A brand that sells hobby toys online needs a foldable camera quadcopter with its own remote. The buyers are beginners and families who fly in parks and large rooms, in dry, calm air at 0 to 40 °C. They watch the picture on their own phone, which the remote must hold. The aircraft has one camera that looks ahead and one that looks down to steady the hover.

Most returns of such toys come from broken propellers, dead batteries and damage in the parcel. Buyers must therefore be able to change a propeller with a small screwdriver and a battery with bare hands. The battery charges from a 5 V USB lead. The remote runs on cells that any shop sells. Clip-on propeller guards will be sold separately, and need something to hold on to. Apart from the propellers' own, no screws should show on top of the aircraft.

The maker is a toy moulder that buys in its electronics and assembles by hand at benches. Moulds with side slides are to be avoided; each one must earn its place.

| Target or limit | Value |
|---|---|
| Volume | 100,000 sets a year |
| Factory cost of a set | 22 US dollars |
| Take-off mass | under 250 g, the limit of its legal class |
| Electrical rating | 3.7 V, 36 W continuous |
| Flight on one charge | 12 minutes |
| Aircraft open, propellers turning | within 450 x 450 x 85 mm |
| Aircraft folded, propellers on | within 320 x 240 x 85 mm |
| Push at a rotor that an open arm resists | 4 N |
| Remote, packed | within 250 x 125 x 65 mm |
| Phones | 65 to 80 mm wide, up to 240 g |
| Packed set | survives a drop of 0.8 m |

The designer's answer:

## What 250 g and 3.7 V leave room for

At 250 g each rotor carries 0.61 N in hover. The rating of 3.7 V means one lithium cell, so the current is high and every watt counts. The ideal hover power of a rotor is T·√(T/2ρA): 1.9 W at 180 mm diameter, 2.7 W at 130 mm.

| Drive | Result |
|---|---|
| 130 mm propellers straight on small brushed motors | 38% more hover power; the cell lasts about 9 min |
| Brushless motors | four motor controllers more; too dear for a 22 dollar set |
| **180 mm propellers, geared brushed motors** | about 2 A a motor in hover; one switch a motor |

The third wins. Rotor axes 216 mm apart across and 226 mm along give a swept plan of 396 x 406 mm.

## Motor and gear

A coreless 10 x 20 mm motor gives 1.7 mN m at 3 A and 38,000 rpm. A 9-tooth pinion and an 81-tooth wheel, module 0.4, turn this into 1.7 x 9 x 0.9 = 14 mN m at 4,200 rpm. I estimate 0.98 N of lift from that, so four rotors lift 3.9 N against 2.45 N of weight, or 1.6 times. Without gears the motor would have an eighth of the torque that the propeller needs.

The wheel is 32.9 mm across and sets the pod at 37 mm. The motor stands shaft down, 18 mm inboard of the rotor, in a slotted tower under the propeller's wash. One glass-filled nylon holder carries both the motor and the rotor's two bushes, so one mould fixes the gear centres. The motor loses 2² x 0.25 = 1 W in hover, and ABS would creep sooner at that warm press fit. Lift passes from the wheel's hub through a steel washer into the lower bush.

## Where the arms bend

| Fold | Result |
|---|---|
| At the body's flank | arms of about 86 mm reach 24 mm past the middle, so front and rear must stack; one more pod of 24 mm makes 99 mm of height |
| **At an elbow 58 mm from the rotor, on fixed stubs** | all four arms lie at one height and fold 120° toward the waist |

With the elbow, front and rear pods stop 3.6 mm apart. An elbow 2 mm farther inboard would make them meet. One arm serves all four corners, because its cam has notches for either hand; that saves moulds.

The propellers stay on. Parked parallel, 32° from the cross axis, their centre lines lie 35 mm apart, and no blade reaches more than about 17 mm to either side of its own. The folded aircraft is then about 291 x 211 x 75 mm.

A spring finger moulded in the lower shell holds each arm. It is 21 mm long and 2.8 mm thick, and bends 1.05 mm: a strain of 3 x 2.8 x 1.05 / (2 x 21²) = 1.0%. Whether ABS stands that fold after fold, with the corner at the finger's root, has to be tested. Its 64° flank gives about 0.2 N m without friction and an estimated 0.3 N m with it, or 5 N at the rotor. The rotor's own reaction is only 0.014 N m. A gentler 40° flank holds the arm folded in the parcel. Four separate springs and their fitting are saved.

## Body, battery and cameras

Two ABS shells with 0.9 mm walls carry the stubs. The screws that join them enter from below, so only the propellers' own show on top. The four pods have feet, with notches and a lug for a guard, and the belly stands 3 mm clear of the floor.

The 1,800 mAh cell sits in a welded cassette with its 5 V USB socket, charger and protection board, and slides in at the tail. A press pad frees the latch. Four blades, two a pole and 12 A each, carry 24 A against a full load of 12.4 A. The bay narrows before the blades enter, and a cradle in the shell takes the push off the solder joints.

The nose camera tilts 90° by hand against two rubber rings. A servo would cost mass and money.

## A remote that swallows its phone holder

The remote runs on three AAA cells. Two sticks stand 159 mm apart, and the phone holder folds into a channel between them. A loose clip would be cheaper, but it gets lost. The jaw opens from 61 to 85 mm. The heaviest phone weighs on the hinge with 2.35 N x 57 mm = 0.13 N m at most; two moulded pawls hold the holder open with an estimated 0.3 N m. The power key lies 0.2 mm below the channel's floor, so the folded holder can't press it.

## Materials and processes

| Pieces | Material | Process and what it asks |
|---|---|---|
| Shells, arms, cassette, remote, keys, stick caps, phone holder | ABS | injection moulding; draft, even walls, openings along the pull |
| Nose lenses | PC | injection moulding |
| Motor holders | PA6-GF30 | injection moulding |
| Main gears | acetal | injection moulding, gated on a spoke, off the thrust face |
| Propellers, two hands | PP | injection moulding; tough in a crash, but near 0 °C only as an impact copolymer, which must be specified and tested |
| Pinions | brass | turned and hobbed, bonded on |
| Rotor shafts | stainless steel | headed, drilled and tapped, ground |
| Jaw spring | stainless steel | coiled |
| Boards | FR4 | etched and reflowed |
| Foam pads | foam | die cut |

No mould has a slide. A recess in the phone jaw's head would need one and earn little, so the head is plain. It is only 2.2 mm thick, because 4 mm of solid ABS would sink. Bought parts include motors, bushes, cameras, video board, cell, connectors, switches, stick units and 48 tapping screws.

## Leads past the elbow

Each motor's two leads run down the tower, along the arm, out of its open-sided eye and round the pivot. A loop in the stub gives slack for the fold, and a slotted rib clips them while the shells are open. The camera's flat cable has a loop for the tilt. Each motor's current is measured and held to 3 A, and a blocked motor stops all four.

## Building and mending it

1. Press bushes and motor into the holder, fit the spindle, and screw arm top and cover round them.
2. Fit cameras and video board in the belly cover, and screw it under the lower shell.
3. Add flight board, lights and sensor. Set the arms on their posts, where they stand by themselves, and plug in.
4. Screw on the top shell from below, then the propellers.
5. Build the remote in its back shell. The phone holder goes up through the front shell's window before the shells close.

A propeller comes off with one screw, and the battery without tools.

## Check against the brief

| Target | Verdict |
|---|---|
| Under 250 g | to be tested; the estimate is only just under, with almost no reserve, and the larger cell takes it over until its 9 g are saved |
| 3.7 V, 36 W continuous | to be tested for the motors' heat at 40 °C and the cell's voltage at 0 °C; 4 x 2.7 A x 3.2 V + 1.4 W = 36 W, and bursts at 3 A reach 40 W |
| 12 min | missed; 1.8 Ah / 8.4 A = 12.9 min of pure hover to an empty cell, so 10 min is likelier in real flight. The cell must grow to about 1.8 x 12 / 10 = 2.2 Ah and 10 x 2.2 / 1.8 = 12 mm of thickness, with cassette and bay 2 mm deeper, and the 9 g or so that this adds (34 x 0.4 / 1.8 = 8 g of cell, the rest plastic) must be saved on other pieces. Where to save it, and whether the aircraft then flies 12 min, still has to be worked out |
| Open size | met: 396 x 406 x 75 mm, within 450 x 450 x 85 |
| Folded size | met: 291 x 211 x 75 mm, within 320 x 240 x 85, if the blades are parked parallel |
| 4 N at an open arm | to be tested; 5 N estimated, and it leans on friction. Without any it is 0.2 N m / 58 mm = 3.4 N, so the finger must get a steeper flank if the test falls short |
| Remote size | met: 227 x 110 x 59 mm, within 250 x 125 x 65 |
| Phones | width met: 61 to 85 mm for 65 to 80; the pawls' hold is to be tested |
| Drop of 0.8 m | to be tested; the packing, which must also keep the blades parked, isn't designed yet |
| 22 dollars | not costed; it needs a priced parts list and bench times. Brushed motors, one arm for four corners, moulded springs and hand tilt serve it |
| 100,000 a year | not shown; mould cavities, cycle times and bench hours still have to be worked out |

I accept these weak spots. Lift falls toward the end of a charge. Charging the larger cell at 0.5 A takes at least 4.4 h. The rotor drive has no seals. The remote is large for its kind.

One more stays open: the motor plugs are rated at 3 A, just what the motors may draw. They need a higher rating, or a test of their heat, before release.

A motor switch that fails closed could spin a propeller at someone's fingers, and with the four motor switches alone, only pulling the battery would isolate the motors fully. So the flight board has one more switch, in the motors' common feed, that opens whenever the aircraft is off or stopped. A resistor holds it open while the controller has no power.

The model below still has the 1,800 mAh cell. I won't release it until the larger one is in, its 9 g are saved, and the motor plugs have a higher rating or have passed their heat test.

design.py (build123d, millimetres) builds the pieces and their assembly, and ends with product, the parts list, where each made piece names the folder of its shop programs. Its other words: bodies: what moves as one, the first standing still; joins: how the copies of a body hold; joints: a tree, each at 0 in the pose drawn; after: joints that move first; holds_by: the pair that keeps a setting, or hand, or load; flexible: thin and springy; stops: copies that meet at the end of a range; couples: gears, screws, belts and cables; followers: pushed along until they touch; springs: their two ends; cables: drawn only; order: each copy with the way it comes from, and how far; show: about six seconds of the product at work; comes_out: pulls right out; beside: lies by the product; limbs: a latch, tab or flap that bends as part of its piece; yearly: how many are made in a year; spec: the ratings, loads, sizes and flows of such a product; turn: leaves its place by turning; drives: what moves each axis; balances: it walks, flies, swims or balances. Part 1 of 3:

FILE: design.py
"""Folding camera quadcopter with geared rotors, and its remote."""
import math
from functools import cache

from build123d import *


# Outlines are lists of corners (x, y) or (x, y, radius), anticlockwise. Profiles are lists of (inset, z) from the rim on.


def both_sides(half):
    """A symmetric outline from its right half."""
    return [*half, *((-x, *rest) for x, *rest in reversed(half) if x)]


def both_flanks(half):
    """An outline that is symmetric about X, from its half at -y."""
    return [*half, *((x, -y, *rest) for x, y, *rest in reversed(half) if y)]


def oblong(x0, x1, y0, y1, radius=0):
    return [(x0, y0, radius), (x1, y0, radius), (x1, y1, radius), (x0, y1, radius)]


def pairs(*spots):
    """Each spot on the right and on the left."""
    return [(side * x, y) for x, y in spots for side in (1, -1)]


def polar(radius, angle, centre=(0, 0)):
    return centre[0] + radius * math.cos(math.radians(angle)), centre[1] + radius * math.sin(math.radians(angle))


# ---- Aircraft. Its pieces have z = 0 on the seam of the shells; the nose points to -y.
SEAM = 27                               # above the floor
WALL, BELLY_WALL, COVER_WALL = 0.9, 1, 1.1
LIP_PLAY, LIP_SHARE = 0.06, 0.7         # between the lip of one half shell and the rebate of the other; the lip's height in walls
DRAFT = 0.6
SLOPE = math.tan(math.radians(DRAFT))
ROTOR_X, ROTOR_Y, ARM_ANGLE = 108, 113, 36
CORNERS = {"front right": (1, -1), "front left": (-1, -1), "rear left": (-1, 1), "rear right": (1, 1)}
BLADE_ANGLES = {"front right": 51, "front left": 133, "rear left": 48, "rear right": 130}

# Shells
HEAD = both_sides([(18.7, -110, 2), (39, -93.3, 2), (45.6, -35, 3), (38.8, -26.5, 20), (20, -17.2)])
WAIST = both_sides([(32.2, -30), (28.6, 45)])
HIPS = both_sides([(20, 30), (37, 35.5, 4), (35, 89.5, 20), (0, 100.7, 62)])
UPPER_SIDES = [(0, 0), (0.9, 32)]
WAIST_FACETS = [(0, 0), (0.1, 9), (21.7, 29)]
ROOF = [(-118, 20.5, 10.5, 3.5), (-101, 20.5, 17.3, 6.5), (-84, 20.7, 21.9, 9.5), (-60, 21, 25.1, 13), (-30, 22.8, 26, 15),
        (10, 23, 26, 15), (48, 22.5, 25.4, 12), (76, 22, 23.5, 9.5), (104, 22, 18.5, 6)]      # y, crease x, crown z, eave z
ROOF_HALF, ROOF_CAMBER, SHOULDER_BULGE = 47, 0.7, 1.8
CHIN_Z, KEEL_Z = -11, -16               # undersides of head and battery bay
CHIN = [(0, 0), (0.4, -7), (3.5, CHIN_Z)]
KEEL = [(0, 0), (0.6, -12.5), (3.5, KEEL_Z)]
SCOOP, SCOOP_FLOOR = oblong(-16.5, 16.5, -99, -83.5, 4), 18.5
SCOOP_TEETH, SCOOP_PITCH = 11, 2.7
VENT, VENT_FLOOR = both_sides([(8, 52.5), (6.2, 67)]), 22.6
VENT_SLOTS, VENT_PITCH = 5, 2.2
TAIL_DECK = both_sides([(21.3, 53.5), (21, 90, 2), (0, 96.5, 60)])
TAIL_SPINE = both_sides([(10.3, 52.8), (8.6, 67.5), (8.3, 94.5)])
TAIL_STUDS, TAIL_STUD_D = pairs((15.3, 76.3)), 10.4
GILL_YS, GILL_X = (14.5, 24), 23
ACCENT_RIM = [(21.9, -101.5, 1.5), (36, -88.8, 3), (35.4, -59.5, 3.4), (28.6, -59.5, 3.6), (22.4, -80, 50)]
ACCENT = [(-98.5, 23.4, 24.8), (-96, 23.3, 27.2), (-92, 23.4, 31), (-86, 23.7, 34.2), (-78, 24.8, 34.4), (-70, 26.9, 34.2), (-64, 29.2, 34), (-61.5, 31, 33)]      # y, from x, to x
ACCENT_HEIGHT = 1.6
FUSELAGE = (HEAD, WAIST, HIPS)
SHELL_SCREWS, SHELL_JOINT_Z = pairs((29, -82), (23, -10), (25, 74)), 8
BAY_RIB_YS, BAY_RIB_HALF = (32, 80), 5      # they keep the battery down

# Power button and nose fittings
BUTTON_Y, BUTTON_D, BUTTON_TOP, BUTTON_STOP, BUTTON_CROWN = -60, 13.4, 25.6, 21.8, 0.8
NOSE_Y, EYE_Z, EYE_D, EYE_BODY_D = HEAD[0][1], 7, 6, 7.2
EYE_Y = NOSE_Y + WALL + 0.3              # of the obstacle sensor's flange
LENS_LONG, LENS_HIGH, LENS_LED = 21, 7, 5
LENS_FLANGE_Z, LENS_T, LED_Z = -1.3, 1.1, -4.6

# Stubs and arms: x runs outward along the arm, from the rotor's axis
ELBOW, FOLD = -58, 120
STUB = both_flanks([(-105, -15), (-51, -13.2, 1), (-46, -7, 1)])
STUB_TOP_Z, STUB_BOTTOM_Z = 11, -8
STUB_TOP = [(0, 0), (0.25, 8.5), (1.9, STUB_TOP_Z)]
STUB_BOTTOM = [(0, 0), (0.2, -6.5), (1.4, STUB_BOTTOM_Z)]
ARM_HALF, ARM_TOP_Z, ARM_BOTTOM_Z, ARM_PLAY = 8, 7, -4, 0.2
ARM_LEAN = 0.025                        # draft of the flanks, which bear on the ends of the stub's slot
POST_D, POST_JOINT_Z, HUB_D, PIVOT_PLAY = 5.4, 3.6, 7.8, 0.2
CAM_R, NOTCH_DEPTH, FINGER_ANGLE = 10.5, 0.9, 180 - ARM_ANGLE      # detent of 0.3 N m: 5 N at the pod, twenty times a rotor's torque
FINGER_L, FINGER_T, FINGER_ZS, FINGER_FACE, FINGER_PRELOAD = 21, 2.8, (-6.3, 1.4), CAM_R + 0.3, 0.15
NOSE_LAND, OPEN_FLANK, FOLDED_FLANK = 0.7, 64, 40      # the finger's nose: its steep flank keeps the arm open, the other keeps it folded
FORK_X, FORK_Y, FORK_Z, MOTOR_LEAD_D = ELBOW - 34, 3, 4, 1      # where the motor's leads are clipped
POD_R, POD_TOP_Z, POD_BOTTOM_Z = 18.5, 14, -10
POD_TAPER = math.radians(13)            # of its straight flanks
pod_flank = lambda x: x * -math.tan(POD_TAPER) - POD_R / math.cos(POD_TAPER)
POD = both_flanks([(-28.5, -8.6, 1), (-25.5, pod_flank(-25.5), 2), (POD_R, pod_flank(POD_R), POD_R)])
POD_TOP = [(0, 0), (0.5, 12.2), (1.9, POD_TOP_Z)]
POD_BOTTOM = [(0, 0), (0.4, -8.5), (1.7, POD_BOTTOM_Z)]
TOWER = [(8.2, 10), (8.1, 15), (7.25, 19.5), (7.1, 26.7), (6.2, 28)]      # radius, z
CROWN = [(14, 12), (14, 13.6), (5.2, 18), (5, 19.5)]
TOWER_SLOTS, TOWER_SLOT_DEPTH, GUARD_NOTCHES = 6, 5, (42, 122, -122, -42)
NECK_BLEND, LUG_X = 2.4, POD_R + 0.8
FOOT_X, FOOT = 0, [(6.5, -7), (5.6, -12), (3.4, 1 - SEAM), (2.6, -SEAM)]
POD_SCREWS, BEAM_SCREW = [(-21.5, 8), (-21.5, -8)], (-40, 0)

# Rotor drive
MODULE, PINION_TEETH, GEAR_TEETH, SHIFT = 0.4, 9, 81, 0.4
PINION_BACKLASH, GEAR_BACKLASH, PINION_TIP_D, GEAR_TIP_D = 0.04, 0.06, 4.64, MODULE * (GEAR_TEETH + 2 - 2 * SHIFT)
MOTOR_X = -MODULE * (PINION_TEETH + GEAR_TEETH) / 2
MOTOR_D, MOTOR_L, MOTOR_SHAFT_D, MOTOR_Z = 10, 20, 1, 4      # 1020 coreless motor
PINION_W, PINION_BORE, PINION_LEAD_IN = 4, 1.05, 1.4
GEAR_W, GEAR_HUB_Z, SPOKES = 3, (-2.5, 2), 6
SHAFT_D, SHAFT_TOP, SHAFT_HEAD_D, SHAFT_HEAD_H = 2.97, 42.7, 4.6, 1
HEX_AF, HEX_L, SHAFT_TAP_DEPTH, SHAFT_DRILL_D, SHAFT_DRILL_DEPTH = 2.5, 6, 3.3, 1.25, 4.5
BUSH_BORE, BUSH_D, BUSH_L, BUSH_ZS = 3, 5, 3, (2.6, 19.4)      # ISO 2795 sintered bush
HOLDER_Z, HOLDER_TOP, HOLDER_TUBE_D, SOCKET_TOP, MOTOR_GRIP, BUSH_GRIP = 3, 22, 6.9, 10.5, 0.09, 0.05
CRUSH_RIBS, CRUSH_RIB_W, SOCKET_PLAY = 3, 0.5, 0.1      # the socket grips the motor by its ribs alone; the first lies toward the gear
PIP_D, PIP_GAP = 2.4, 0.3               # the pip under the shaft's head, which keeps it up while the propeller is off

# Propeller
HUB_BOTTOM, HUB_TOP, HUB_SEAT = 23, 48, 44.2
HUB_BOSS = [(11, 0, 3), (0, 6.6, 6.5), (-11, 0, 3), (0, -6.6, 6.5)]
BLADE_STEP, BLADE_PLAN = 9, [(1, -30), (45, -22), (90, -3.1, 5), (90, 6.8, 5.5), (45, 20), (1, 30)]
BLADE = [(BLADE_STEP * k, *row) for k, row in enumerate([
    (3.6, 46.1, -3.6, 45.2, 1.7), (7.5, 46.6, -9.1, 41.5, 1.6), (10.5, 47, -14.9, 37.1, 1.35), (11.9, 47, -17.2, 35.3, 1.15), (11.9, 46.8, -16, 36.3, 1.05),
    (11.3, 46.5, -14, 37.8, 1), (10.7, 46.2, -12.2, 39.1, 0.95), (10.1, 46, -10.4, 40.3, 0.95), (9.5, 45.8, -8.5, 41.4, 0.95), (8.6, 45.5, -6.6, 42.4, 0.95),
    (7.7, 45.2, -4.7, 43.3, 0.95), (6.8, 44.9, -2.8, 44, 0.95)])]      # radius, leading y and z, trailing y and z, thickness
BLADE_CAMBER, BLADE_EDGE = 0.045, 0.8

# Camera and belly, the underside
CAMERA_Y, CAMERA_W, CAMERA_H, CAMERA_FRONT = -100, 22, 15, 9.5
TRUNNION_D, TRUNNION_END, CHEEK_X, CAMERA_TILT = 4, 14.3, 11.8, 90
CAMERA_BAY_Y, CAMERA_BAY_TOP = CAMERA_Y + CAMERA_H / 2 + 0.15, CHIN_Z + CAMERA_H / 2 - 0.1
SENSOR_W, SENSOR_H, BARREL_D, BARREL_H = 8, 2.5, 6.5, 3
FLEX_W, FLEX_SLOT_Y = 12.5, 3.8          # tail of a 24-way flex at 0.5 pitch, and where it leaves the housing
FLEX_HALF = FLEX_W / 2 + 0.75
RING_CORD = 1                           # O-rings that brake the tilt
BELLY_Z = -23
BELLY = [(-CHEEK_X, CAMERA_BAY_Y), (CHEEK_X, CAMERA_BAY_Y), (CHEEK_X, -105, 1.5), (19.5, -105, 2.5), (19.5, -32, 4), (-19.5, -32, 4), (-19.5, -105, 2.5), (-CHEEK_X, -105, 1.5)]
BELLY_SIDES = [(0, CHIN_Z), (0.15, BELLY_Z + 1), (1, BELLY_Z)]
BELLY_SCREWS, FLOW_Y = pairs((13.8, -85), (13.8, -38)), -62
BELLY_VENT_XS, BELLY_VENT_YS = (-10.5, -7.5, 7.5, 10.5), (-66, -56)
WIFI_W, WIFI_L, WIFI_Y, WIFI_Z, WIFI_SCREWS = 28, 32, -62, -16.6, [(11, -75), (-11, -49)]
CABLE_HOLES = [oblong(-FLEX_HALF, FLEX_HALF, CAMERA_BAY_Y - 2, -78, 1.5), oblong(-10, 10.5, -73, -37, 3)]      # the first is open to the camera's bay; the second also vents the video board

# Battery
CASSETTE_HALF, CASSETTE_BOTTOM, CASSETTE_TOP, BAY_PLAY = 16.7, -14.9, -0.3, 0.25
CASSETTE = both_sides([(CASSETTE_HALF, 0, 1.5), (CASSETTE_HALF, 95.4, 2), (0, 98.6, 70)])
CELL_W, CELL_L, CELL_H, CELL_Y = 30, 58, 10, 18.5      # 103058 pouch
LATCH_HALF, LATCH_TIP, LATCH_ROOT, BARB_L, BARB_H, LATCH_LIFT = 11, 79, 94.5, 3, 1.1, 6
LATCH_STOP_GAP, LIP_Y, LIP_H = 1.55, 94.9, 2.4
GRIP_HALF, GRIP_PROUD, GRIP_PITCH, GRIP_SLOT_HALF = 5, 2, 2.6, 5.6      # the latch's press pad, which stands out of the keel and slides in its slot
GUIDE_TOP, GUIDE_END, CENTRING_YS = -10, 86, (7, 15)      # the bay narrows to the cassette's width before the blades enter
GUARD_BOARD_W, GUARD_BOARD_L, GUARD_BOARD_Y, GUARD_BOARD_Z = 30.6, 15.4, 9.4, -11.5
USB_Y, USB_W, USB_L, USB_H, USB_OVERHANG, CHARGE_LAMP = 11.8, 7.5, 5.6, 2.6, 1.2, (-0.6, 15.7)      # USB 2.0 Micro-B receptacle in the left side
CONTACT_PITCH, CONTACT_Z, CONTACT_Y, CONTACT_HALF, CONTACT_L, CRADLE_TOP = 2.5, -7, -3.7, 6, 5, -3
CELL_PADS, CELL_VOLTS, MOTOR_AMPS = pairs((8.5, 4.5)), 3.7, 3

# Flight board
BOARD_T, FLIGHT_Z = 0.8, 3
FLIGHT_BOARD = oblong(-17, 17, -67, 19, 2)
FLIGHT_SCREWS = pairs((13.5, -62), (13.5, -3))
MOTOR_SOCKETS = {"front right": (12, -52), "front left": (-12, -52), "rear left": (-12, 12.5), "rear right": (12, 12.5)}
LIGHT_SOCKETS, DATA_SOCKETS = pairs((7.7, -62)), [(0, -52.5), (0, -47)]
BARO_AT, AERIAL_AT = (-10, -15), (14.5, -33)

# Switches and screws
SWITCH_W, SWITCH_BODY, SWITCH_H, PLUNGER_D, KEY_TRAVEL, KEY_GRIP = 6, 3.5, 7, 3.5, 0.3, 2.5      # 6 x 6 x 7 tactile switch
KEY_FLOAT = 0.5                         # play over a key's flange, so that no shell holds a switch down
SMALL, MEDIUM, LARGE = 1.7, 2, 2.6      # tapping screws
PILOT = 0.8

# ---- Remote. Its pieces have z = 0 on its seam.
REMOTE_X, REMOTE_Y, REMOTE_SEAM, REMOTE_WALL = -0.5, -325, 20, 1.5
FACE_Z, CHANNEL_Z, CHANNEL_HALF = 16, 7.5, 21.6
REMOTE = both_sides([(29, -45.6), (44.5, -54.6, 2), (78, -52.2, 150), (108.6, -44.8, 7), (116, 4, 270), (110.6, 49.6, 7), (72, 55.8, 3), (64, 52.4, 3), (0, 55.8, 400)])
FRONT_SIDES = [(0, 0), (0.5, 11.5), (1.5, 14.5), (3.8, FACE_Z)]
BACK_SIDES = [(0, 0), (0.7, -13), (2.2, -17.5), (5, -REMOTE_SEAM)]
NOTCH_Y, STEP_Y, STEP_Z, TROUGH_Z = -38.6, -33, 4, -12
STICKS, STICK_TILT = pairs((79.3, -2)), 25
BEZEL_D, BEZEL_TOP, BEZEL_W, BEZEL_HOLE = 48, 20.8, 34, 30.4
KEYS = pairs((91.7, 33), (44.7, 17.5), (37.5, -6.5), (52.7, -27.5))
KEY_D, KEY_TOP, KEY_STOP, KEY_CROWN = 11.6, 18.8, 12, 2
POWER_KEY_AT, POWER_KEY_D, POWER_KEY_TOP, POWER_KEY_STOP, POWER_KEY_CROWN = (0, 4.5), 15, 7.3, 4.2, 0.6      # under the floor, so that the folded holder can't press it
LAMPS = [(7 * k - 10.5, -14.5) for k in range(4)]
REMOTE_BOARD_Z, REMOTE_BOARD_T = -3.6, 1.6
REMOTE_BOARD = both_sides([(62, -35, 4), (99, -14, 4), (99, 40, 3), (84, 40, 3), (55, 26, 4), (25.5, 26, 2), (25.5, 12.5, 2)])
REMOTE_BOARD_SCREWS, REMOTE_SCREWS = pairs((33, -24), (62, 18), (93, 21)), pairs((95, -32), (52, -44), (58, 42))
REMOTE_JOINT_Z, SUPPLY_SOCKET, REMOTE_AERIAL = 4, (42, -30), (-30, 21)
PIVOT_H, LEVER_H, LEVER_D, LEVER_FLAT, STICK_W, STICK_H = 7.5, 19, 4, 3, 16, 11      # 16 mm joystick unit
NECK_D = 14.5                           # it meets the bezel at full tilt and takes the thumb's force
DOME_R, STEM_D, KNOB_Z, KNOB_D, KNOB_TOP_D, KNOB_H, FLUTES = 19.5, 7, 24, 21.5, 13.6, 9, 20
AAA_D, AAA_L, AAA_PITCH, AAA_Y, AAA_Z, CELL_BAY_HALF = 10.3, 44.3, 11, -11, -13, 25.5      # IEC LR03 cells
TAB_W, CONTACT_T, PLUS_H, COIL_WIRE = 3, 0.4, 1.3, 0.5      # cell contacts
DOOR, DOOR_SCREWS = oblong(-35, 35, AAA_Y - 19, AAA_Y + 19, 3), pairs((30.8, AAA_Y))

# Phone holder: y runs along it from the hinge, z toward the phone
HINGE_Y, HINGE_Z, HOLDER_ANGLE, HINGE_PIN_D = 41, 11, 41, 4.4
HOLDER_HALF, HOLDER_FRONT, HOLDER_BACK, HOLDER_WALL, HOLDER_END = 21.2, 3.2, -4.4, 1.4, 80
LEDGE_Y, LEDGE_Z = 16, 18
JAW_HALF, JAW_T, JAW_Z, JAW_TRAVEL, TONGUE_HALF, TONGUE_END = 20.5, 2.2, 22, 24, 12, 12
SPRING_D, SPRING_WIRE, SPRING_Y, SPRING_L, SPRING_FREE, SPRING_COILS = 4.2, 0.5, 15, 59, 81, 56      # 4 to 9 N
TOOTH_XS, TOOTH_R, TOOTH_TIP_R, TOOTH_ANGLE = (23.7, 33), 6.3, 0.7, 170      # a tooth on each hinge pin; its angle in the remote, with the holder open
PAWL_XS, PAWL_T, PAWL_ROOT_Z, PAWL_LIFT, PAWL_PRELOAD, PAWL_RAMP = (26.4, 37.4), 2.4, -13, 1.3, 0.1, 42      # the two keep the holder open up to 0.3 N m, twice a phone's moment
PAD_W, PAD_L, PAD_T, PAD_RECESS = 37, 12, 2, 1.2
WELL_Y0, WELL_Y1 = 16, 49.5


# ---- Sketches and features that many pieces share

def shifted(a, b, c, by):
    """Corner b of the run a, b, c, with both its sides moved to the left."""
    u, v = Vector(b[0] - a[0], b[1] - a[1]).normalized(), Vector(c[0] - b[0], c[1] - b[1]).normalized()
    return Vector(b[0], b[1]) + Vector(-u.Y - v.Y, u.X + v.X) * (by / (1 + u.dot(v))), u, v


def outline(corners, z=0.0, inset=0.0):
    """The sketch of an outline at height z, drawn in by inset."""
    runs = []
    for a, b, c in zip(corners[-1:] + corners[:-1], corners, corners[1:] + corners[:1]):
        corner, u, v = shifted(a, b, c, inset)
        corner += Vector(0, 0, z)
        if len(b) < 3 or not b[2]:
            runs.append([corner])
            continue
        turn = math.atan2(u.cross(v).Z, u.dot(v))
        radius, half = max(b[2] - inset * math.copysign(1, turn), 0.3), abs(turn) / 2
        reach = radius * math.tan(half)
        runs.append([corner - u * reach, corner + (v - u).normalized() * radius * (1 / math.cos(half) - 1), corner + v * reach])
    edges = []
    for run, following in zip(runs, runs[1:] + runs[:1]):
        edges += [Edge.make_three_point_arc(*run)] if len(run) == 3 else []
        edges += [Edge.make_line(run[-1], following[0])] if (run[-1] - following[0]).length > 1e-6 else []
    return Face(Wire(edges))


def inner(profile, wall):
    """A profile moved inward by wall; it then starts a little before the rim, so that it opens the shell there."""
    if not wall:
        return profile
    way = math.copysign(1, profile[-1][1] - profile[0][1])
    run = [(i, way * z) for i, z in profile]
    run.append((run[-1][0] + 10, run[-1][1]))
    lean, past = (run[1][0] - run[0][0]) / (run[1][1] - run[0][1]), abs(wall)
    moved = [shifted(a, b, c, -wall)[0] for a, b, c in zip(run, run[1:], run[2:])]
    return [(run[0][0] + wall * math.hypot(1, lean) - past * lean, way * (run[0][1] - past)), *((p.X, way * p.Y) for p in moved)]


def tub(corners, profile, wall=0.0):
    """An outline lofted along a profile; with wall, the room inside it (less than 0: its skin outside)."""
    return Solid.make_loft([outline(corners, z, inset).outer_wire() for inset, z in inner(profile, wall)], ruled=True)


def rib(corners, root, tip):
    """A drafted block that has its outline at the tip and grows toward the root."""
    return tub(corners, [(-SLOPE * abs(tip - root), root), (0, tip)])


def seam_lip(corners, wall, way, play=0.0):
    """All inside the middle of a wall, from the seam on: left by the room, it is the lip of one half shell; with play, it cuts the other's rebate."""
    inset = (wall + LIP_PLAY) / 2 - play
    return tub(corners, [(inset, -0.2 * way), (inset + 0.03, way * (LIP_SHARE * wall + 2 * play))])


def prism(corners, z0, z1):
    return Solid.extrude(outline(corners, z0), (0, 0, z1 - z0))


def turned(profile, at=(0, 0), wall=0.0):
    """A profile of (radius, z) revolved about the upright at a spot; with wall, the room inside it."""
    run = [(-i, z) for i, z in inner([(-r, z) for r, z in profile], wall)]
    section = Face(Wire.make_polygon([(r, 0, z) for r, z in [(0, run[0][1]), *run, (0, run[-1][1])]]))
    return Pos(*at) * Solid.revolve(section, 360, Axis.Z)


def boss(at, d, root, tip):
    """A drafted post or core pin, d across at its tip."""
    return turned([(d / 2 + SLOPE * abs(tip - root), root), (d / 2, tip)], at)


def pin(at, d, z0, z1):
    return Solid.make_cylinder(d / 2, abs(z1 - z0), Plane((*at, min(z0, z1))))


def rod(start, way, d, length):
    return Solid.make_cylinder(d / 2, length, Plane(start, z_dir=way))


def pilot(at, screw, mouth, floor):
    """The pilot hole of a tapping screw, with its lead-in."""
    way, r = math.copysign(1, floor - mouth), screw * PILOT / 2 + 0.03
    return turned([(r + 0.25, mouth - 0.1 * way), (r, mouth + 0.3 * way), (r - SLOPE * abs(floor - mouth), floor)], at)


def well(at, screw, mouth, seat, through):
    """The counterbore for a screw's head, and the clearance hole beyond its seat."""
    r = screw * 0.95 + 0.2
    return turned([(r + SLOPE * abs(seat - mouth), mouth), (r, seat), (screw / 2 + 0.1 + SLOPE * abs(through - seat), seat), (screw / 2 + 0.1, through)], at)


def well_d(screw, wall=WALL):
    return screw * 1.9 + 0.4 + 2 * wall


def slab(z0, z1, half=260):
    return prism(oblong(-half, half, -half, half), z0, z1)


def gear_sketch(teeth, shift, tip_d, backlash):
    """Involute spur teeth of 20 degrees, one of them on +X."""
    pressure, pitch = math.radians(20), MODULE * teeth / 2
    base, tip, root = pitch * math.cos(pressure), tip_d / 2, pitch - MODULE * (1.25 - shift)
    involute = lambda angle: math.tan(angle) - angle
    thick = MODULE * (math.pi / 2 + 2 * shift * math.tan(pressure)) - backlash
    half = lambda r: math.degrees(thick / (2 * pitch) + involute(pressure) - involute(math.acos(min(base / r, 1))))
    start, edges = max(base, root), []
    radii = [start, (2 * start + tip) / 3, tip]
    for k in range(teeth):
        middle, following = 360 * k / teeth, 360 * (k + 1) / teeth
        rise, fall = ([polar(r, middle + side * half(r)) for r in radii] for side in (-1, 1))
        edges += [Edge.make_three_point_arc(*rise), Edge.make_line(rise[-1], fall[-1]), Edge.make_three_point_arc(*fall[::-1])]
        foot = polar(start, following - half(start))
        edges.append(Edge.make_three_point_arc(fall[0], polar(root, (middle + following) / 2), foot) if start > root else Edge.make_line(fall[0], foot))
    return Face(Wire(edges))


def hexagon(across_flats):
    return [polar(across_flats / math.sqrt(3), 60 * k) for k in range(6)]


# ---- Where things stand

def heading(corner):
    sx, sy = CORNERS[corner]
    return math.degrees(math.atan2(sy * math.sin(math.radians(ARM_ANGLE)), sx * math.cos(math.radians(ARM_ANGLE))))


def fold_sense(corner):
    """1 if the arm folds anticlockwise. These corners carry the clockwise propellers."""
    return -CORNERS[corner][0] * CORNERS[corner][1]


def arm_place(corner):
    return Location((CORNERS[corner][0] * ROTOR_X, CORNERS[corner][1] * ROTOR_Y, 0), heading(corner))


def elbow_at(corner):
    return tuple((arm_place(corner) * Pos(ELBOW, 0)).position)[:2]


def finger_place(corner):
    """The detent finger lies on +X of this place, between the arm's cam and the body."""
    return arm_place(corner) * Location((ELBOW, 0, 0), -fold_sense(corner) * FINGER_ANGLE)


def fork_place(corner):
    return arm_place(corner) * Pos(FORK_X, -fold_sense(corner) * FORK_Y)


def lens_place(side):
    """The middle of a nose window: z points out of it, x toward the shoulder."""
    a, b = (Vector(side * x, y, LENS_HIGH / 2) for x, y, _ in HEAD[:2])
    along = (b - a).normalized()
    return Plane((a + b) / 2, x_dir=along, z_dir=Vector(along.Y, -along.X) * side).location


def lens_base(side):
    """The same spot on the seam, upright: y points into the nose."""
    a, b = (Vector(side * x, y) for x, y, _ in HEAD[:2])
    return Plane((a + b) / 2, x_dir=(b - a) * side, z_dir=(0, 0, 1)).location


# ---- Aircraft: shells

@cache
def roof(drop=0.0):
    """All that lies under the roof: a cambered spine and two rounded shoulders, lofted from nose to tail."""
    sections = []
    for y, crease, crown, eave in ROOF:
        top, knee, edge = crown - drop * 1.08, crown - ROOF_CAMBER - drop * 1.1, eave - drop * 1.5
        middle = ((crease + ROOF_HALF) / 2, (knee + edge) / 2 + SHOULDER_BULGE + drop * 0.1)
        shoulders = [Edge.make_three_point_arc((s * ROOF_HALF, y, edge), (s * middle[0], y, middle[1]), (s * crease, y, knee)) for s in (1, -1)]
        spine = Edge.make_three_point_arc((crease, y, knee), (0, y, top), (-crease, y, knee))
        floor = Wire.make_polygon([(-ROOF_HALF, y, edge), (-ROOF_HALF, y, -5), (ROOF_HALF, y, -5), (ROOF_HALF, y, edge)], close=False)
        sections.append(Wire([shoulders[0], spine, shoulders[1], *floor.edges()]))
    return Solid.make_loft(sections)


def roof_z(x, y):
    return max(point.Z for point, _ in roof().find_intersection_points(Axis((x, y, 0), (0, 0, 1))))


def facets(wall=0.0):
    return tub(oblong(-40, 40, -110, 110), WAIST_FACETS, wall)


def relief(shape, height, under=roof, depth=0.3):
    """What an upright shape leaves standing on the roof, so high."""
    return (shape & under(-height)) - under(depth)


@cache
def upper_body(wall=0.0):
    """The upper half of the fuselage with its stubs, as one solid; with wall, the room in it."""
    with BuildPart() as body:
        add(tub(WAIST, UPPER_SIDES, wall))
        add(facets(wall), mode=Mode.INTERSECT)
        add([tub(HEAD, UPPER_SIDES, wall), tub(HIPS, UPPER_SIDES, wall)])
        add(roof(wall), mode=Mode.INTERSECT)
        add([arm_place(corner) * tub(STUB, STUB_TOP, wall) for corner in CORNERS])
        add([tub(SCOOP, [(-0.3, 30), (0.2, SCOOP_FLOOR)], -wall), tub(VENT, [(-0.3, 30), (0.1, VENT_FLOOR)], -wall)], mode=Mode.SUBTRACT)
    return body.part


@cache
def lower_body(wall=0.0):
    with BuildPart() as body:
        add([tub(HEAD, CHIN, wall), tub(WAIST, KEEL, wall), tub(HIPS, KEEL, wall)])
        add([arm_place(corner) * tub(STUB, STUB_BOTTOM, wall) for corner in CORNERS])
    return body.part


def shell_lips(play=0.0):
    """The lower shell's lip round fuselage and stubs; with play, the top shell's rebate."""
    return [*(seam_lip(plan, WALL, 1, play) for plan in FUSELAGE), *(arm_place(corner) * seam_lip(STUB, WALL, 1, play) for corner in CORNERS)]


def arm_slots(z):
    """The slot of each stub, from the seam to z. Its two ends stop the arm, open and folded."""
    slots, half = [], ARM_HALF + 0.03
    for corner in CORNERS:
        turn, centre = fold_sense(corner), (ELBOW, 0)
        edge = lambda angle, out, side: polar(half, angle + side * 90, polar(out, angle, centre))
        sweep = [edge(0, 6, -turn), edge(0, 20, -turn), polar(28, turn * FOLD / 2, centre), edge(turn * FOLD, 22, turn), edge(turn * FOLD, 6, turn), polar(6, turn * FOLD / 2, centre)]
        way = math.copysign(1, z)
        slots.append(arm_place(corner) * tub(sweep[::turn], [(-ARM_LEAN, -way), (ARM_LEAN * abs(z), z)]))
    return slots


def lens_windows(bottom=-1):
    return [lens_base(side) * rib(oblong(-LENS_LONG / 2, LENS_LONG / 2, -2, 1.6), bottom, LENS_HIGH) for side in (1, -1)]


def eye_hole():
    return rod((0, NOSE_Y - 2, EYE_Z), (0, 1, 0), EYE_D + 0.1, 3.6)


def eye_notch():
    """It is open to the seam, so that the top shell comes down over the obstacle sensor."""
    return eye_hole() + rib(oblong(-EYE_D / 2 - 0.06, EYE_D / 2 + 0.06, NOSE_Y - 1.9, NOSE_Y + 1.5), -1, EYE_Z)


def eye_cradle():
    """A tongue that fills the top shell's notch under the sensor's barrel, and a saddle for its body."""
    tongue = rib(oblong(0.1 - EYE_D / 2, EYE_D / 2 - 0.1, NOSE_Y + 0.3, EYE_Y - 0.05), CAMERA_BAY_TOP + 0.5, EYE_Z - 2) - eye_hole()
    saddle = rib(oblong(-EYE_BODY_D / 2 - 1, EYE_BODY_D / 2 + 1, EYE_Y + 1.3, EYE_Y + 2.2), CAMERA_BAY_TOP + 0.5, EYE_Z)
    return [tongue, saddle - rod((0, EYE_Y, EYE_Z), (0, 1, 0), EYE_BODY_D + 0.08, 4)]


def accent(side):
    """The polished blister on a shoulder."""
    sections = []
    for y, x0, x1 in ACCENT:
        a, b = Vector(side * x0, y, roof_z(x0, y) - 0.25), Vector(side * x1, y, roof_z(x1, y) - 0.25)
        x = (x0 + x1) / 2
        top = Vector(side * x, y, roof_z(x, y) + ACCENT_HEIGHT * (x1 - x0) / 10)
        sections.append(Wire([Edge.make_three_point_arc(a, top, b), *Wire.make_polygon([b, b - Vector(0, 0, 3), a - Vector(0, 0, 3), a], close=False).edges()]))
    return Solid.make_loft(sections)


NOSE_R, FINGER_BACK, FINGER_TIP = CAM_R - NOTCH_DEPTH - FINGER_PRELOAD, FINGER_FACE + FINGER_T, -2.6


def detent_nose(tip, base, land):
    """The four corners of a finger's nose or a cam's notch, the steep flank first."""
    run = lambda flank: land / 2 + (base - tip) / math.tan(math.radians(flank))
    return [(base, run(OPEN_FLANK)), (tip, land / 2), (tip, -land / 2), (base, -run(FOLDED_FLANK))]


def finger(corner):
    """The spring finger that lies in a stub, with its root toward the waist. Its nose, drawn unloaded, presses into the notches of the arm's cam; a slope on top lets the arm in."""
    run, top = -fold_sense(corner), FINGER_ZS[1]
    corners = [(FINGER_BACK, FINGER_TIP), (FINGER_BACK, FINGER_L + 0.5), (FINGER_FACE, FINGER_L + 0.5), *detent_nose(NOSE_R, FINGER_FACE, NOSE_LAND), (FINGER_FACE, FINGER_TIP)]
    slope = Face(Wire.make_polygon([(NOSE_R - 0.3, -5, top - 1.3), (NOSE_R + 1.1, -5, top + 0.1), (NOSE_R - 0.3, -5, top + 0.1)]))
    return finger_place(corner) * (rib([(x, run * y) for x, y in corners][::run], *FINGER_ZS) - Solid.extrude(slope, (0, 10, 0)))


def finger_root(corner):
    """The finger's foot on the floor of the stub, with a rib across it."""
    run, face, back = -fold_sense(corner), FINGER_FACE - 0.05, FINGER_BACK + 0.05
    corners = [(face, FINGER_L), (back + 5, FINGER_L), (back + 5, FINGER_L + 1.2), (back, FINGER_L + 1.2), (back, FINGER_L + 2.5), (face, FINGER_L + 5.5)]
    return (finger_place(corner) * rib([(x, run * y) for x, y in corners][::run], STUB_BOTTOM_Z + WALL / 2, FINGER_ZS[1] + 0.3)) & lower_body(WALL * 0.8)


def finger_windows():
    """Openings in the stubs' floors, through which the mould forms the fingers' undersides."""
    window = [(NOSE_R - 0.4, FINGER_TIP - 0.4), (FINGER_BACK + 0.4, FINGER_TIP - 0.4), (FINGER_BACK + 0.4, FINGER_L - 0.1), (FINGER_FACE - 0.4, FINGER_L - 0.1), (FINGER_FACE - 0.4, 3), (NOSE_R - 0.4, 1)]
    return [finger_place(corner) * prism([(x, -fold_sense(corner) * y) for x, y in window][::-fold_sense(corner)], STUB_BOTTOM_Z - 1, FINGER_ZS[0]) for corner in CORNERS]


def roof_details():
    """Tail deck, spine and studs, gills, shoulder accents, and the ridge and grille of the air scoop."""
    details = [relief(prism(TAIL_DECK, 5, 30) - prism(both_sides([(9.2, 50), (7.2, 68.2)]), 4, 31), 0.35),
               relief(prism(TAIL_SPINE, 5, 30) - prism(both_sides([(8.9, 50), (6.9, 67.9)]), 4, 31), 0.7, depth=0.35)]
    for side, at in zip((1, -1), TAIL_STUDS):
        top, r = roof_z(*at), TAIL_STUD_D / 2
        details.append(relief(pin(at, TAIL_STUD_D + 2.8, 5, 30) - pin(at, TAIL_STUD_D + 1.4, 4, 31), 0.7, depth=0.25))
        details.append(turned([(r + 0.1, top - 2), (r, top + 1), (r - 0.8, top + 1.6), (r - 3, top + 1.9)], at) - roof(0.2))
        gill = [(0, 0), (4.6, 3.4), (4.6, 4.6), (0, 1.2)]
        details += [relief(prism([(side * (GILL_X + dx), y + dy) for dx, dy in gill][::side], 12, 30), 0.35, facets) for y in GILL_YS]
        rim = [(side * x, y, radius) for x, y, radius in ACCENT_RIM][::side]
        details += [accent(side) - roof(0.35), relief(Solid.extrude(outline(rim, 5, -0.6), (0, 0, 25)) - Solid.extrude(outline(rim, 4, 0.2), (0, 0, 27)), 0.4)]
    front, back = SCOOP[0][1] + 2.5, SCOOP[2][1]
    ridge = Wire.make_polygon([(-13, back + 0.2, SCOOP_FLOOR - 0.1), (13, back + 0.2, SCOOP_FLOOR - 0.1), (0, back + 0.2, SCOOP_FLOOR + 0.6)])
    details.append(Solid.extrude(Face(ridge), (0, front - back, -0.2)))
    for x in (SCOOP_PITCH * (k - SCOOP_TEETH // 2) for k in range(SCOOP_TEETH)):
        details.append(prism(oblong(x - 0.65, x + 0.65, back - 1.8, back + 0.1), SCOOP_FLOOR - 0.3, SCOOP_FLOOR + 2.4))
    return details


def make_top_shell():
    ceiling, tip = STUB_TOP_Z - WALL / 2, POST_JOINT_Z
    with BuildPart() as shell:
        add(upper_body())
        add([upper_body(WALL), *shell_lips(LIP_PLAY)], mode=Mode.SUBTRACT)
        add(roof_details())
        # Screw bosses, battery ribs, the button's sleeve and the upper ends of the pivot posts
        hanging = [boss(at, 4.2, 27, SHELL_JOINT_Z) - pilot(at, MEDIUM, SHELL_JOINT_Z, min(roof_z(*at) - 1.8, 19)) for at in SHELL_SCREWS]
        hanging = [post & facets(WALL / 2) if WAIST[0][1] < y < WAIST[1][1] else post for post, (_, y) in zip(hanging, SHELL_SCREWS)]
        hanging += [rib(oblong(-BAY_RIB_HALF, BAY_RIB_HALF, y - WALL / 2, y + WALL / 2), 27, 0) for y in BAY_RIB_YS]
        hanging += [boss((0, BUTTON_Y), BUTTON_D + 0.6 + 2 * WALL, 27, BUTTON_STOP + KEY_FLOAT), key_rib((0, BUTTON_Y), BUTTON_D, 27, BUTTON_STOP)]
        post = [(HUB_D / 2 + 0.1, ceiling), (HUB_D / 2, ARM_TOP_Z + ARM_PLAY), (POST_D / 2 + SLOPE * 4, ARM_TOP_Z + ARM_PLAY), (POST_D / 2, tip + 0.6), (POST_D / 2 - 0.6, tip)]
        posts = [turned(post, elbow_at(corner)) - pilot(elbow_at(corner), MEDIUM, tip, STUB_TOP_Z - WALL) for corner in CORNERS]
        add([*(feature & roof(WALL / 2) for feature in hanging), *posts])
        # Openings
        vents = [prism(oblong(x - 0.55, x + 0.55, VENT[0][1] + 1, VENT[1][1] - 1), 20, 24) for x in (VENT_PITCH * (k - VENT_SLOTS // 2) for k in range(VENT_SLOTS))]
        add([*arm_slots(ARM_TOP_Z + 0.3), *lens_windows(), eye_notch(), *vents, button_hole()], mode=Mode.SUBTRACT)
    return shell.part


def button_hole():
    return boss((0, BUTTON_Y), BUTTON_D + 0.5, 28, BUTTON_STOP - 0.5)


def battery_mouth():
    return rib(oblong(-CASSETTE_HALF - BAY_PLAY, CASSETTE_HALF + BAY_PLAY, 88, 103), 1, KEEL_Z + WALL)


def camera_bay():
    """The opening under the nose, with the upper half of the trunnions' seats."""
    bay = tub(oblong(-CHEEK_X, CHEEK_X, NOSE_Y - 3, CAMERA_BAY_Y), [(-SLOPE, CHIN_Z - 1), (SLOPE * (CAMERA_BAY_TOP - CHIN_Z), CAMERA_BAY_TOP)])
    return bay + trunnion_seats()


def trunnion_seats():
    return rod((-TRUNNION_END - 0.3, CAMERA_Y, CHIN_Z), (1, 0, 0), TRUNNION_D + 0.2, 2 * TRUNNION_END + 0.6)


def lower_shell_holes():
    """Screw holes that enter the lower shell from below."""
    return [*(well(at, MEDIUM, KEEL_Z - 1, SHELL_JOINT_Z - 1.2, SHELL_JOINT_Z + 0.1) for at in SHELL_SCREWS),
            *(well(elbow_at(corner), MEDIUM, STUB_BOTTOM_Z - 1, ARM_BOTTOM_Z - 1.9, POST_JOINT_Z + 0.1) for corner in CORNERS),
            *(pilot(at, SMALL, CHIN_Z, CHIN_Z + 5.6) for at in BELLY_SCREWS)]


def contact_cradle(floor):
    """The pocket that takes the battery's push and pull off the contact block and its solder joints; it is open where the blades stand out."""
    half, front, rear = CONTACT_HALF + 0.1, CONTACT_Y - CONTACT_L / 2 - 0.1, CONTACT_Y + CONTACT_L / 2 + 0.1
    walls = rib(oblong(-half - 1, half + 1, front - 1, -0.15), floor, CRADLE_TOP)
    pocket = tub(oblong(-half, half, front, rear), [(-0.5, CRADLE_TOP + 0.1), (0, CRADLE_TOP - 0.8), (SLOPE * (CRADLE_TOP - floor), floor - 0.1)])
    return walls - pocket - rib(oblong(1.6 - half, half - 1.6, CONTACT_Y, 1), CRADLE_TOP + 1, floor - 0.1)


def lead_fork(corner):
    """A slotted rib that keeps a motor's two leads in place while the shells are shut."""
    floor, half = (CHIN_Z if CORNERS[corner][1] < 0 else KEEL_Z) + WALL / 2, MOTOR_LEAD_D / 2
    slot = tub(oblong(-2, 2, -half, half), [(-0.5, FORK_Z + 2.6), (-0.04, FORK_Z + 1.6), (0, FORK_Z - 1.2)])
    return fork_place(corner) * (rib(oblong(-WALL / 2, WALL / 2, -half - 1.2, half + 1.2), floor, FORK_Z + 2.5) - slot)


def make_lower_shell():
    with BuildPart() as shell:
        add([lower_body(), *shell_lips()])
        add([lower_body(WALL), *lens_windows(0)], mode=Mode.SUBTRACT)
        floor = lambda y: (CHIN_Z if y < WAIST[0][1] else KEEL_Z) + WALL / 2
        # Screw wells with sockets for the top shell's bosses, and the pivot posts, on which the arms stand by themselves
        add([boss(at, well_d(MEDIUM) + 0.1, floor(at[1]), SHELL_JOINT_Z + 1) for at in SHELL_SCREWS])
        add([boss(elbow_at(corner), HUB_D + 1.5, STUB_BOTTOM_Z + WALL / 2, ARM_BOTTOM_Z - ARM_PLAY) for corner in CORNERS])
        add([turned([(POST_D / 2 + SLOPE * 8, ARM_BOTTOM_Z - 1), (POST_D / 2, POST_JOINT_Z - 0.5), (POST_D / 2 - 0.5, POST_JOINT_Z)], elbow_at(corner)) for corner in CORNERS])
        add([boss(at, 4.4, SHELL_JOINT_Z + 2, SHELL_JOINT_Z) for at in SHELL_SCREWS], mode=Mode.SUBTRACT)
        # Posts of the flight board and bosses for the belly cover
        add([boss(at, 3.6, floor(at[1]), FLIGHT_Z) for at in FLIGHT_SCREWS] + [boss(at, 3.8, floor(at[1]), CHIN_Z + 6.6) for at in BELLY_SCREWS])
        add([pilot(at, SMALL, FLIGHT_Z, FLIGHT_Z - 9) for at in FLIGHT_SCREWS], mode=Mode.SUBTRACT)
        # Guide walls and end stops of the battery, and the cradle of its contacts
        guide = [(CASSETTE_HALF + BAY_PLAY, GUIDE_END), (CASSETTE_HALF + BAY_PLAY, CENTRING_YS[1]), (CASSETTE_HALF, CENTRING_YS[0])]
        for side in (1, -1):
            corners = [(CONTACT_HALF + 0.6, -WALL - 0.1), (CASSETTE_HALF + WALL, -WALL - 0.1), *((x + WALL, y) for x, y in guide[::-1]), *guide, (CASSETTE_HALF, -0.1), (CONTACT_HALF + 0.6, -0.1)]
            add(rib([(side * x, y) for x, y in corners][::side], floor(0), GUIDE_TOP))
        add(contact_cradle(floor(0)))
        # Cheeks and stop of the camera, the obstacle sensor's cradle, and posts behind the lenses
        add([rib(oblong(x0, x0 + 4.2, CAMERA_Y - 3.4, CAMERA_Y + 3.4), floor(CAMERA_Y), CHIN_Z + 3.3) for x0 in (CHEEK_X - 0.4, -CHEEK_X - 3.8)])
        add([prism(oblong(-5, 5, NOSE_Y + 0.6, NOSE_Y + 3.6), CAMERA_BAY_TOP - 0.5, CAMERA_BAY_TOP + 1), *eye_cradle()])
        add([lens_base(side) * rib(oblong(side * x - 0.5, side * x + 0.5, LENS_T + 0.1 - LENS_FLANGE_Z, 5), CHIN_Z + 0.7, LENS_HIGH - 1) for side in (1, -1) for x in (-9, 0)])
        # Detent fingers and clips of the motors' leads
        add([feature(corner) for feature in (finger, finger_root, lead_fork) for corner in CORNERS])
        # Openings
        latch_window = prism(oblong(-LATCH_HALF - 2, LATCH_HALF + 2, LATCH_TIP - 6, LATCH_TIP + BARB_L + 0.35, 1), KEEL_Z - 1, KEEL_Z + 2)
        grip_slot = prism(oblong(-GRIP_SLOT_HALF, GRIP_SLOT_HALF, LATCH_TIP, LIP_Y + 10), KEEL_Z - 1, KEEL_Z + 2)
        vents = [prism(oblong(5.5 * k - 1.8, 5.5 * k + 1.8, 12, 66, 1.5), KEEL_Z - 1, KEEL_Z + 2) for k in range(-2, 3)]
        add([*arm_slots(ARM_BOTTOM_Z - 0.3), battery_mouth(), camera_bay(), latch_window, grip_slot, *finger_windows(), *vents, *lower_shell_holes(),
             *(prism(hole, CHIN_Z - 1, CHIN_Z + 2) for hole in CABLE_HOLES)], mode=Mode.SUBTRACT)
    return shell.part


def belly_holes():
    return [well(at, SMALL, BELLY_Z - 1, CHIN_Z - 1.2, CHIN_Z + 1) for at in BELLY_SCREWS]


def make_belly_cover():
    with BuildPart() as cover:
        add([tub(BELLY, BELLY_SIDES), turned([(5.6, BELLY_Z + 0.3), (5.4, BELLY_Z - 0.6), (4.9, BELLY_Z - 1)], (0, FLOW_Y))])
        add(tub(BELLY, BELLY_SIDES, BELLY_WALL), mode=Mode.SUBTRACT)
        floor, half = BELLY_Z + WALL / 2, SENSOR_W / 2 + 0.1
        add([boss(at, well_d(SMALL, BELLY_WALL), floor, CHIN_Z) for at in BELLY_SCREWS] + [boss(at, 3.6, floor, WIFI_Z) for at in WIFI_SCREWS])
        # Pocket of the downward camera
        add(Solid.extrude(outline(oblong(-half, half, FLOW_Y - half, FLOW_Y + half, 0.1), floor, -BELLY_WALL), (0, 0, 3)))
        add([prism(oblong(-half, half, FLOW_Y - half, FLOW_Y + half), BELLY_Z + 2, BELLY_Z + 4), pin((0, FLOW_Y), BARREL_D + 0.2, BELLY_Z - 2, BELLY_Z + 3)], mode=Mode.SUBTRACT)
        vents = [prism(oblong(x - 0.6, x + 0.6, y - 4, y + 4, 0.5), BELLY_Z - 1, BELLY_Z + 2) for x in BELLY_VENT_XS for y in BELLY_VENT_YS]
        vents += [prism(oblong(3 * k - 0.6, 3 * k + 0.6, y - 6, y + 6, 0.5), BELLY_Z - 1, BELLY_Z + 2) for k in range(-2, 3) for y in (FLOW_Y - 18, FLOW_Y + 18)]
        add([*belly_holes(), *(pilot(at, SMALL, WIFI_Z, BELLY_Z + BELLY_WALL) for at in WIFI_SCREWS), trunnion_seats(), *vents], mode=Mode.SUBTRACT)
    return cover.part


def power_symbol(d, z):
    """The ring and bar that a thumb feels on a power key."""
    ring = pin((0, 0), d, z - 0.3, z + 1) - pin((0, 0), d - 1.8, z - 1, z + 2) - prism(oblong(-1.5, 1.5, 0, d), z - 1, z + 2)
    return [ring, prism(oblong(-0.45, 0.45, -0.5, d / 2 + 0.5), z - 0.3, z + 1)]


def key_profile(d, top, stop, crown):
    r = d / 2
    return [(r + 0.05, stop - 1), (r - 0.05, top - crown), (r - 0.5, top - crown * 0.62), (r * 0.72, top - crown * 0.25), (r * 0.4, top)] if crown > 1 else [(r + 0.05, stop - 1), (r - 0.03, top - crown), (r - crown, top)]


def key_rib(at, d, root, stop):
    """It enters the notch in a power key's flange, and keeps the symbol upright."""
    return Pos(*at) * rib(oblong(-0.55, 0.55, d / 2 + 0.45, d / 2 + 1.7), root, stop - 1)


def push_key(d, top, stop, board, crown):
    """A hollow key with a flange at stop, and a stem that sits loosely over the plunger of its switch."""
    seat, profile = board + SWITCH_H, key_profile(d, top, stop, crown)
    with BuildPart() as key:
        add([turned(profile), pin((0, 0), d + 2.2, stop - 1, stop)])
        add(turned(profile, wall=1.1), mode=Mode.SUBTRACT)
        add(boss((0, 0), PLUNGER_D + 2.4, top - 0.8, seat - KEY_GRIP))
        r = PLUNGER_D / 2 + 0.15
        add(turned([(r + 0.2, seat - KEY_GRIP - 0.05), (r, seat - KEY_GRIP + 0.3), (r, seat), (r - 0.6, seat), (r - 0.6 - SLOPE * (top - seat), top - 1.3)]), mode=Mode.SUBTRACT)
        if crown <= 1:
            add([*power_symbol(d * 0.58, top), prism(oblong(-0.8, 0.8, d / 2 + 0.15, d), stop - 2, stop + 0.5)], mode=Mode.SUBTRACT)
    return key.part


def make_power_button():
    return push_key(BUTTON_D, BUTTON_TOP, BUTTON_STOP, FLIGHT_Z + BOARD_T, BUTTON_CROWN)


LENS = oblong(0.15 - LENS_LONG / 2, LENS_LONG / 2 - 0.15, 0.1 - LENS_HIGH / 2, LENS_HIGH / 2 - 0.1, 0.6)
LENS_SIDES = [(0, LENS_FLANGE_Z - LENS_T), (0.1, 0.7), (1.2, 1.8)]


def make_nose_lens():
    with BuildPart() as lens:
        add([tub(LENS, LENS_SIDES), Solid.extrude(outline(LENS, LENS_FLANGE_Z - LENS_T, -1.2), (0, 0, LENS_T))])
        add([prism(oblong(x - 0.5, x + 0.5, -2, 2), 1.5, 2.2) for x in (-7, -4.5, -2, 0.5)])
        add(tub(LENS, LENS_SIDES, LENS_T), mode=Mode.SUBTRACT)
        add(boss((LENS_LED, 0), 5.2, 1.1, LED_Z + 1))
        add(boss((LENS_LED, 0), 3.05, LED_Z, 0.7), mode=Mode.SUBTRACT)      # seat of a 3 mm LED
    return lens.part


# ---- Aircraft: camera behind its face. z runs along the line of sight, from the trunnions.

CAMERA = oblong(-CAMERA_W / 2, CAMERA_W / 2, -CAMERA_H / 2, CAMERA_H / 2, 2)
CAMERA_SIDES = [(0, 0), (0.12, CAMERA_FRONT - 1)]
CAMERA_SCREWS, CAMERA_SPIGOT = pairs((7.4, 0)), 0.6


def half_trunnions(way):
    return rod((-TRUNNION_END, 0, 0), (1, 0, 0), TRUNNION_D, 2 * TRUNNION_END) & slab(0, way * 5)

def make_camera_front():
    with BuildPart() as front:
        add([tub(CAMERA, [*CAMERA_SIDES, (0.4, CAMERA_FRONT)]), half_trunnions(1)])
        add(Solid.extrude(outline(CAMERA, CAMERA_FRONT - 1, 1.5), (0, 0, 2)), mode=Mode.SUBTRACT)
        add(turned([(5, CAMERA_FRONT - 1.2), (4.7, CAMERA_FRONT)]))
        add(tub(CAMERA, CAMERA_SIDES, COVER_WALL), mode=Mode.SUBTRACT)
        add([boss(at, 3.8, CAMERA_FRONT - 1.5, -CAMERA_SPIGOT) for at in CAMERA_SCREWS] + [pin((0, 0), BARREL_D + 2.4, CAMERA_FRONT - BARREL_H, CAMERA_FRONT - 1.5)])
        # Two ribs with a lead-in hold the sensor's block square to the horizon
        flat, block = SENSOR_W / 2 + 0.05, CAMERA_FRONT - BARREL_H - SENSOR_H
        with BuildSketch(Plane.YZ) as clocking:
            Polygon((flat, CAMERA_FRONT - 1.5), (flat + 0.03, block + 0.5), (flat + 0.4, block), (flat + 1.1, block), (flat + 1.15, CAMERA_FRONT - 1.5), align=None)
            mirror(about=Plane.YZ)
        extrude(clocking.sketch, amount=SENSOR_W / 2 - 0.3, both=True)
        add([pilot(at, SMALL, -CAMERA_SPIGOT, CAMERA_FRONT - 1 - COVER_WALL) for at in CAMERA_SCREWS] + [pin((0, 0), BARREL_D + 0.2, 0, CAMERA_FRONT + 1)], mode=Mode.SUBTRACT)
    return front.part


def camera_back_body(wall=0.0):
    barrel = rod((-CAMERA_W, 0, 0), (1, 0, 0), CAMERA_H - 2 * wall, 2 * CAMERA_W)
    return barrel & tub(oblong(-CAMERA_W / 2, CAMERA_W / 2, -CAMERA_H, CAMERA_H), [(0, 0), (0.15, -CAMERA_H)], wall)


def camera_wells():
    return [well(at, SMALL, -CAMERA_H / 2 - 1, -CAMERA_SPIGOT - 1.2, -CAMERA_SPIGOT) for at in CAMERA_SCREWS]


def make_camera_back():
    with BuildPart() as back:
        add([camera_back_body(), half_trunnions(-1)])
        add(camera_back_body(COVER_WALL), mode=Mode.SUBTRACT)
        add([boss(at, well_d(SMALL, COVER_WALL) + 0.2, -CAMERA_H / 2, 0) & camera_back_body(COVER_WALL / 2) for at in CAMERA_SCREWS])
        add([*camera_wells(), *(pin(at, 4, -CAMERA_SPIGOT, 1) for at in CAMERA_SCREWS)], mode=Mode.SUBTRACT)
        add(prism(oblong(-FLEX_HALF, FLEX_HALF, FLEX_SLOT_Y - 0.7, FLEX_SLOT_Y + 0.7), -CAMERA_H, -3), mode=Mode.SUBTRACT)      # the flex's tail passes it
    return back.part


# ---- Aircraft: arms and rotors

def beam(z, wall=0.0):
    way = math.copysign(1, z)
    return tub(oblong(ELBOW + (5.5 if way > 0 else 0) - 2 * wall, -20, -ARM_HALF, ARM_HALF), [(0, 0), (ARM_LEAN * (abs(z) - 1), z - way), (1, z)], wall)


@cache
def arm_top_body(wall=0.0):
    with BuildPart() as body:
        add([tub(POD, POD_TOP, wall), beam(ARM_TOP_Z, wall), turned(CROWN, wall=wall), turned(TOWER, (MOTOR_X, 0), wall)])
    return body.part


def arm_lips(play=0.0):
    """The arm top's lip round the pod and along the beam; with play, the cover's rebate."""
    return [seam_lip(POD, WALL, -1, play), seam_lip(oblong(ELBOW + CAM_R + 3 - 5 * play, -20, -ARM_HALF, ARM_HALF), WALL, -1, play)]


BORE_R = (POST_D + PIVOT_PLAY) / 2


def arm_top_holes():
    """Slots of the motor tower, through which the rotor's wash cools the motor, notches for a propeller guard, and the upper end of the pivot's bore."""
    slots = [Location((MOTOR_X, 0, 0), 360 * k / TOWER_SLOTS) * rib(oblong(4.8, 8.5, -0.9, 0.9), 29, TOWER[-1][1] - TOWER_SLOT_DEPTH) for k in range(TOWER_SLOTS)]
    notches = [Rot(0, 0, angle) * rib(oblong(POD_R - 3.4, POD_R + 3, -1.1, 1.1), POD_TOP_Z + 1, POD_TOP_Z - 3) for angle in GUARD_NOTCHES]
    bore = turned([(BORE_R + 0.55, ARM_TOP_Z + 0.1), (BORE_R + SLOPE * 4, ARM_TOP_Z - 0.4), (BORE_R, POST_JOINT_Z)], (ELBOW, 0))
    return [*slots, *notches, bore]


def make_arm_top():
    with BuildPart() as arm:
        add([arm_top_body(), *arm_lips(), rib(oblong(MOTOR_X + 6, -4, -0.5, 0.5), POD_TOP_Z - 1, CROWN[-1][1] - 0.4)])
        with BuildSketch(Plane.XZ) as blend:      # between beam and pod
            neck = POD[0][0] + 0.5
            Polygon((neck - NECK_BLEND - 0.3, ARM_TOP_Z - 0.1), (neck, ARM_TOP_Z - 0.1), (neck, ARM_TOP_Z + NECK_BLEND), align=None)
        extrude(blend.sketch, amount=ARM_HALF - 1.2, both=True)
        add(arm_top_body(WALL), mode=Mode.SUBTRACT)
        # The eye is open at its sides, for the motor's leads
        plate = ARM_TOP_Z - WALL
        add([pin((ELBOW, 0), 2 * ARM_HALF - 2.2, plate, ARM_TOP_Z), prism(oblong(ELBOW, ELBOW + 8, 1.1 - ARM_HALF, ARM_HALF - 1.1), plate, ARM_TOP_Z), boss((ELBOW, 0), HUB_D, plate + 0.3, ARM_BOTTOM_Z)])
        # Web that carries the rotor's lift into the hub
        add([rib(oblong(ELBOW + HUB_D / 2 - 0.6, BEAM_SCREW[0] - reach, -0.65, 0.65), plate + 0.3, z) for reach, z in ((3.8, ARM_BOTTOM_Z + 1.8), (1.3, 0.4))])
        # Screw bosses and the pin that keeps the motor down
        add([boss(at, 3.6, POD_TOP_Z - WALL / 2, MOTOR_Z) for at in POD_SCREWS] + [boss(BEAM_SCREW, 3.6, plate + 0.3, 0), boss((MOTOR_X, 0), 1.6, TOWER[-1][1] - 0.5, MOTOR_Z + MOTOR_L + 0.2)])
        add([*(pilot(at, SMALL, MOTOR_Z, 12) for at in POD_SCREWS), pilot(BEAM_SCREW, SMALL, 0, plate), pin((0, 0), HOLDER_TUBE_D + 0.3, 17, 21), *arm_top_holes()], mode=Mode.SUBTRACT)
        add(turned([(BORE_R + 0.4, ARM_BOTTOM_Z - 0.05), (BORE_R + SLOPE * 8, ARM_BOTTOM_Z + 0.3), (BORE_R, POST_JOINT_Z)], (ELBOW, 0)), mode=Mode.SUBTRACT)
    return arm.part


@cache
def arm_cover_body(wall=0.0):
    cam = [(CAM_R, 0), (CAM_R - 0.05, ARM_BOTTOM_Z)]
    with BuildPart() as body:
        add([tub(POD, POD_BOTTOM, wall), beam(ARM_BOTTOM_Z, wall), turned(FOOT, (FOOT_X, 0), wall), turned(cam, (ELBOW, 0), wall * 2)])
    return body.part


def arm_cover_holes():
    return [*(well(at, SMALL, POD_BOTTOM_Z - 1, HOLDER_Z - 1, HOLDER_Z + 1) for at in POD_SCREWS), well(BEAM_SCREW, SMALL, ARM_BOTTOM_Z - 1, -1.2, 1)]
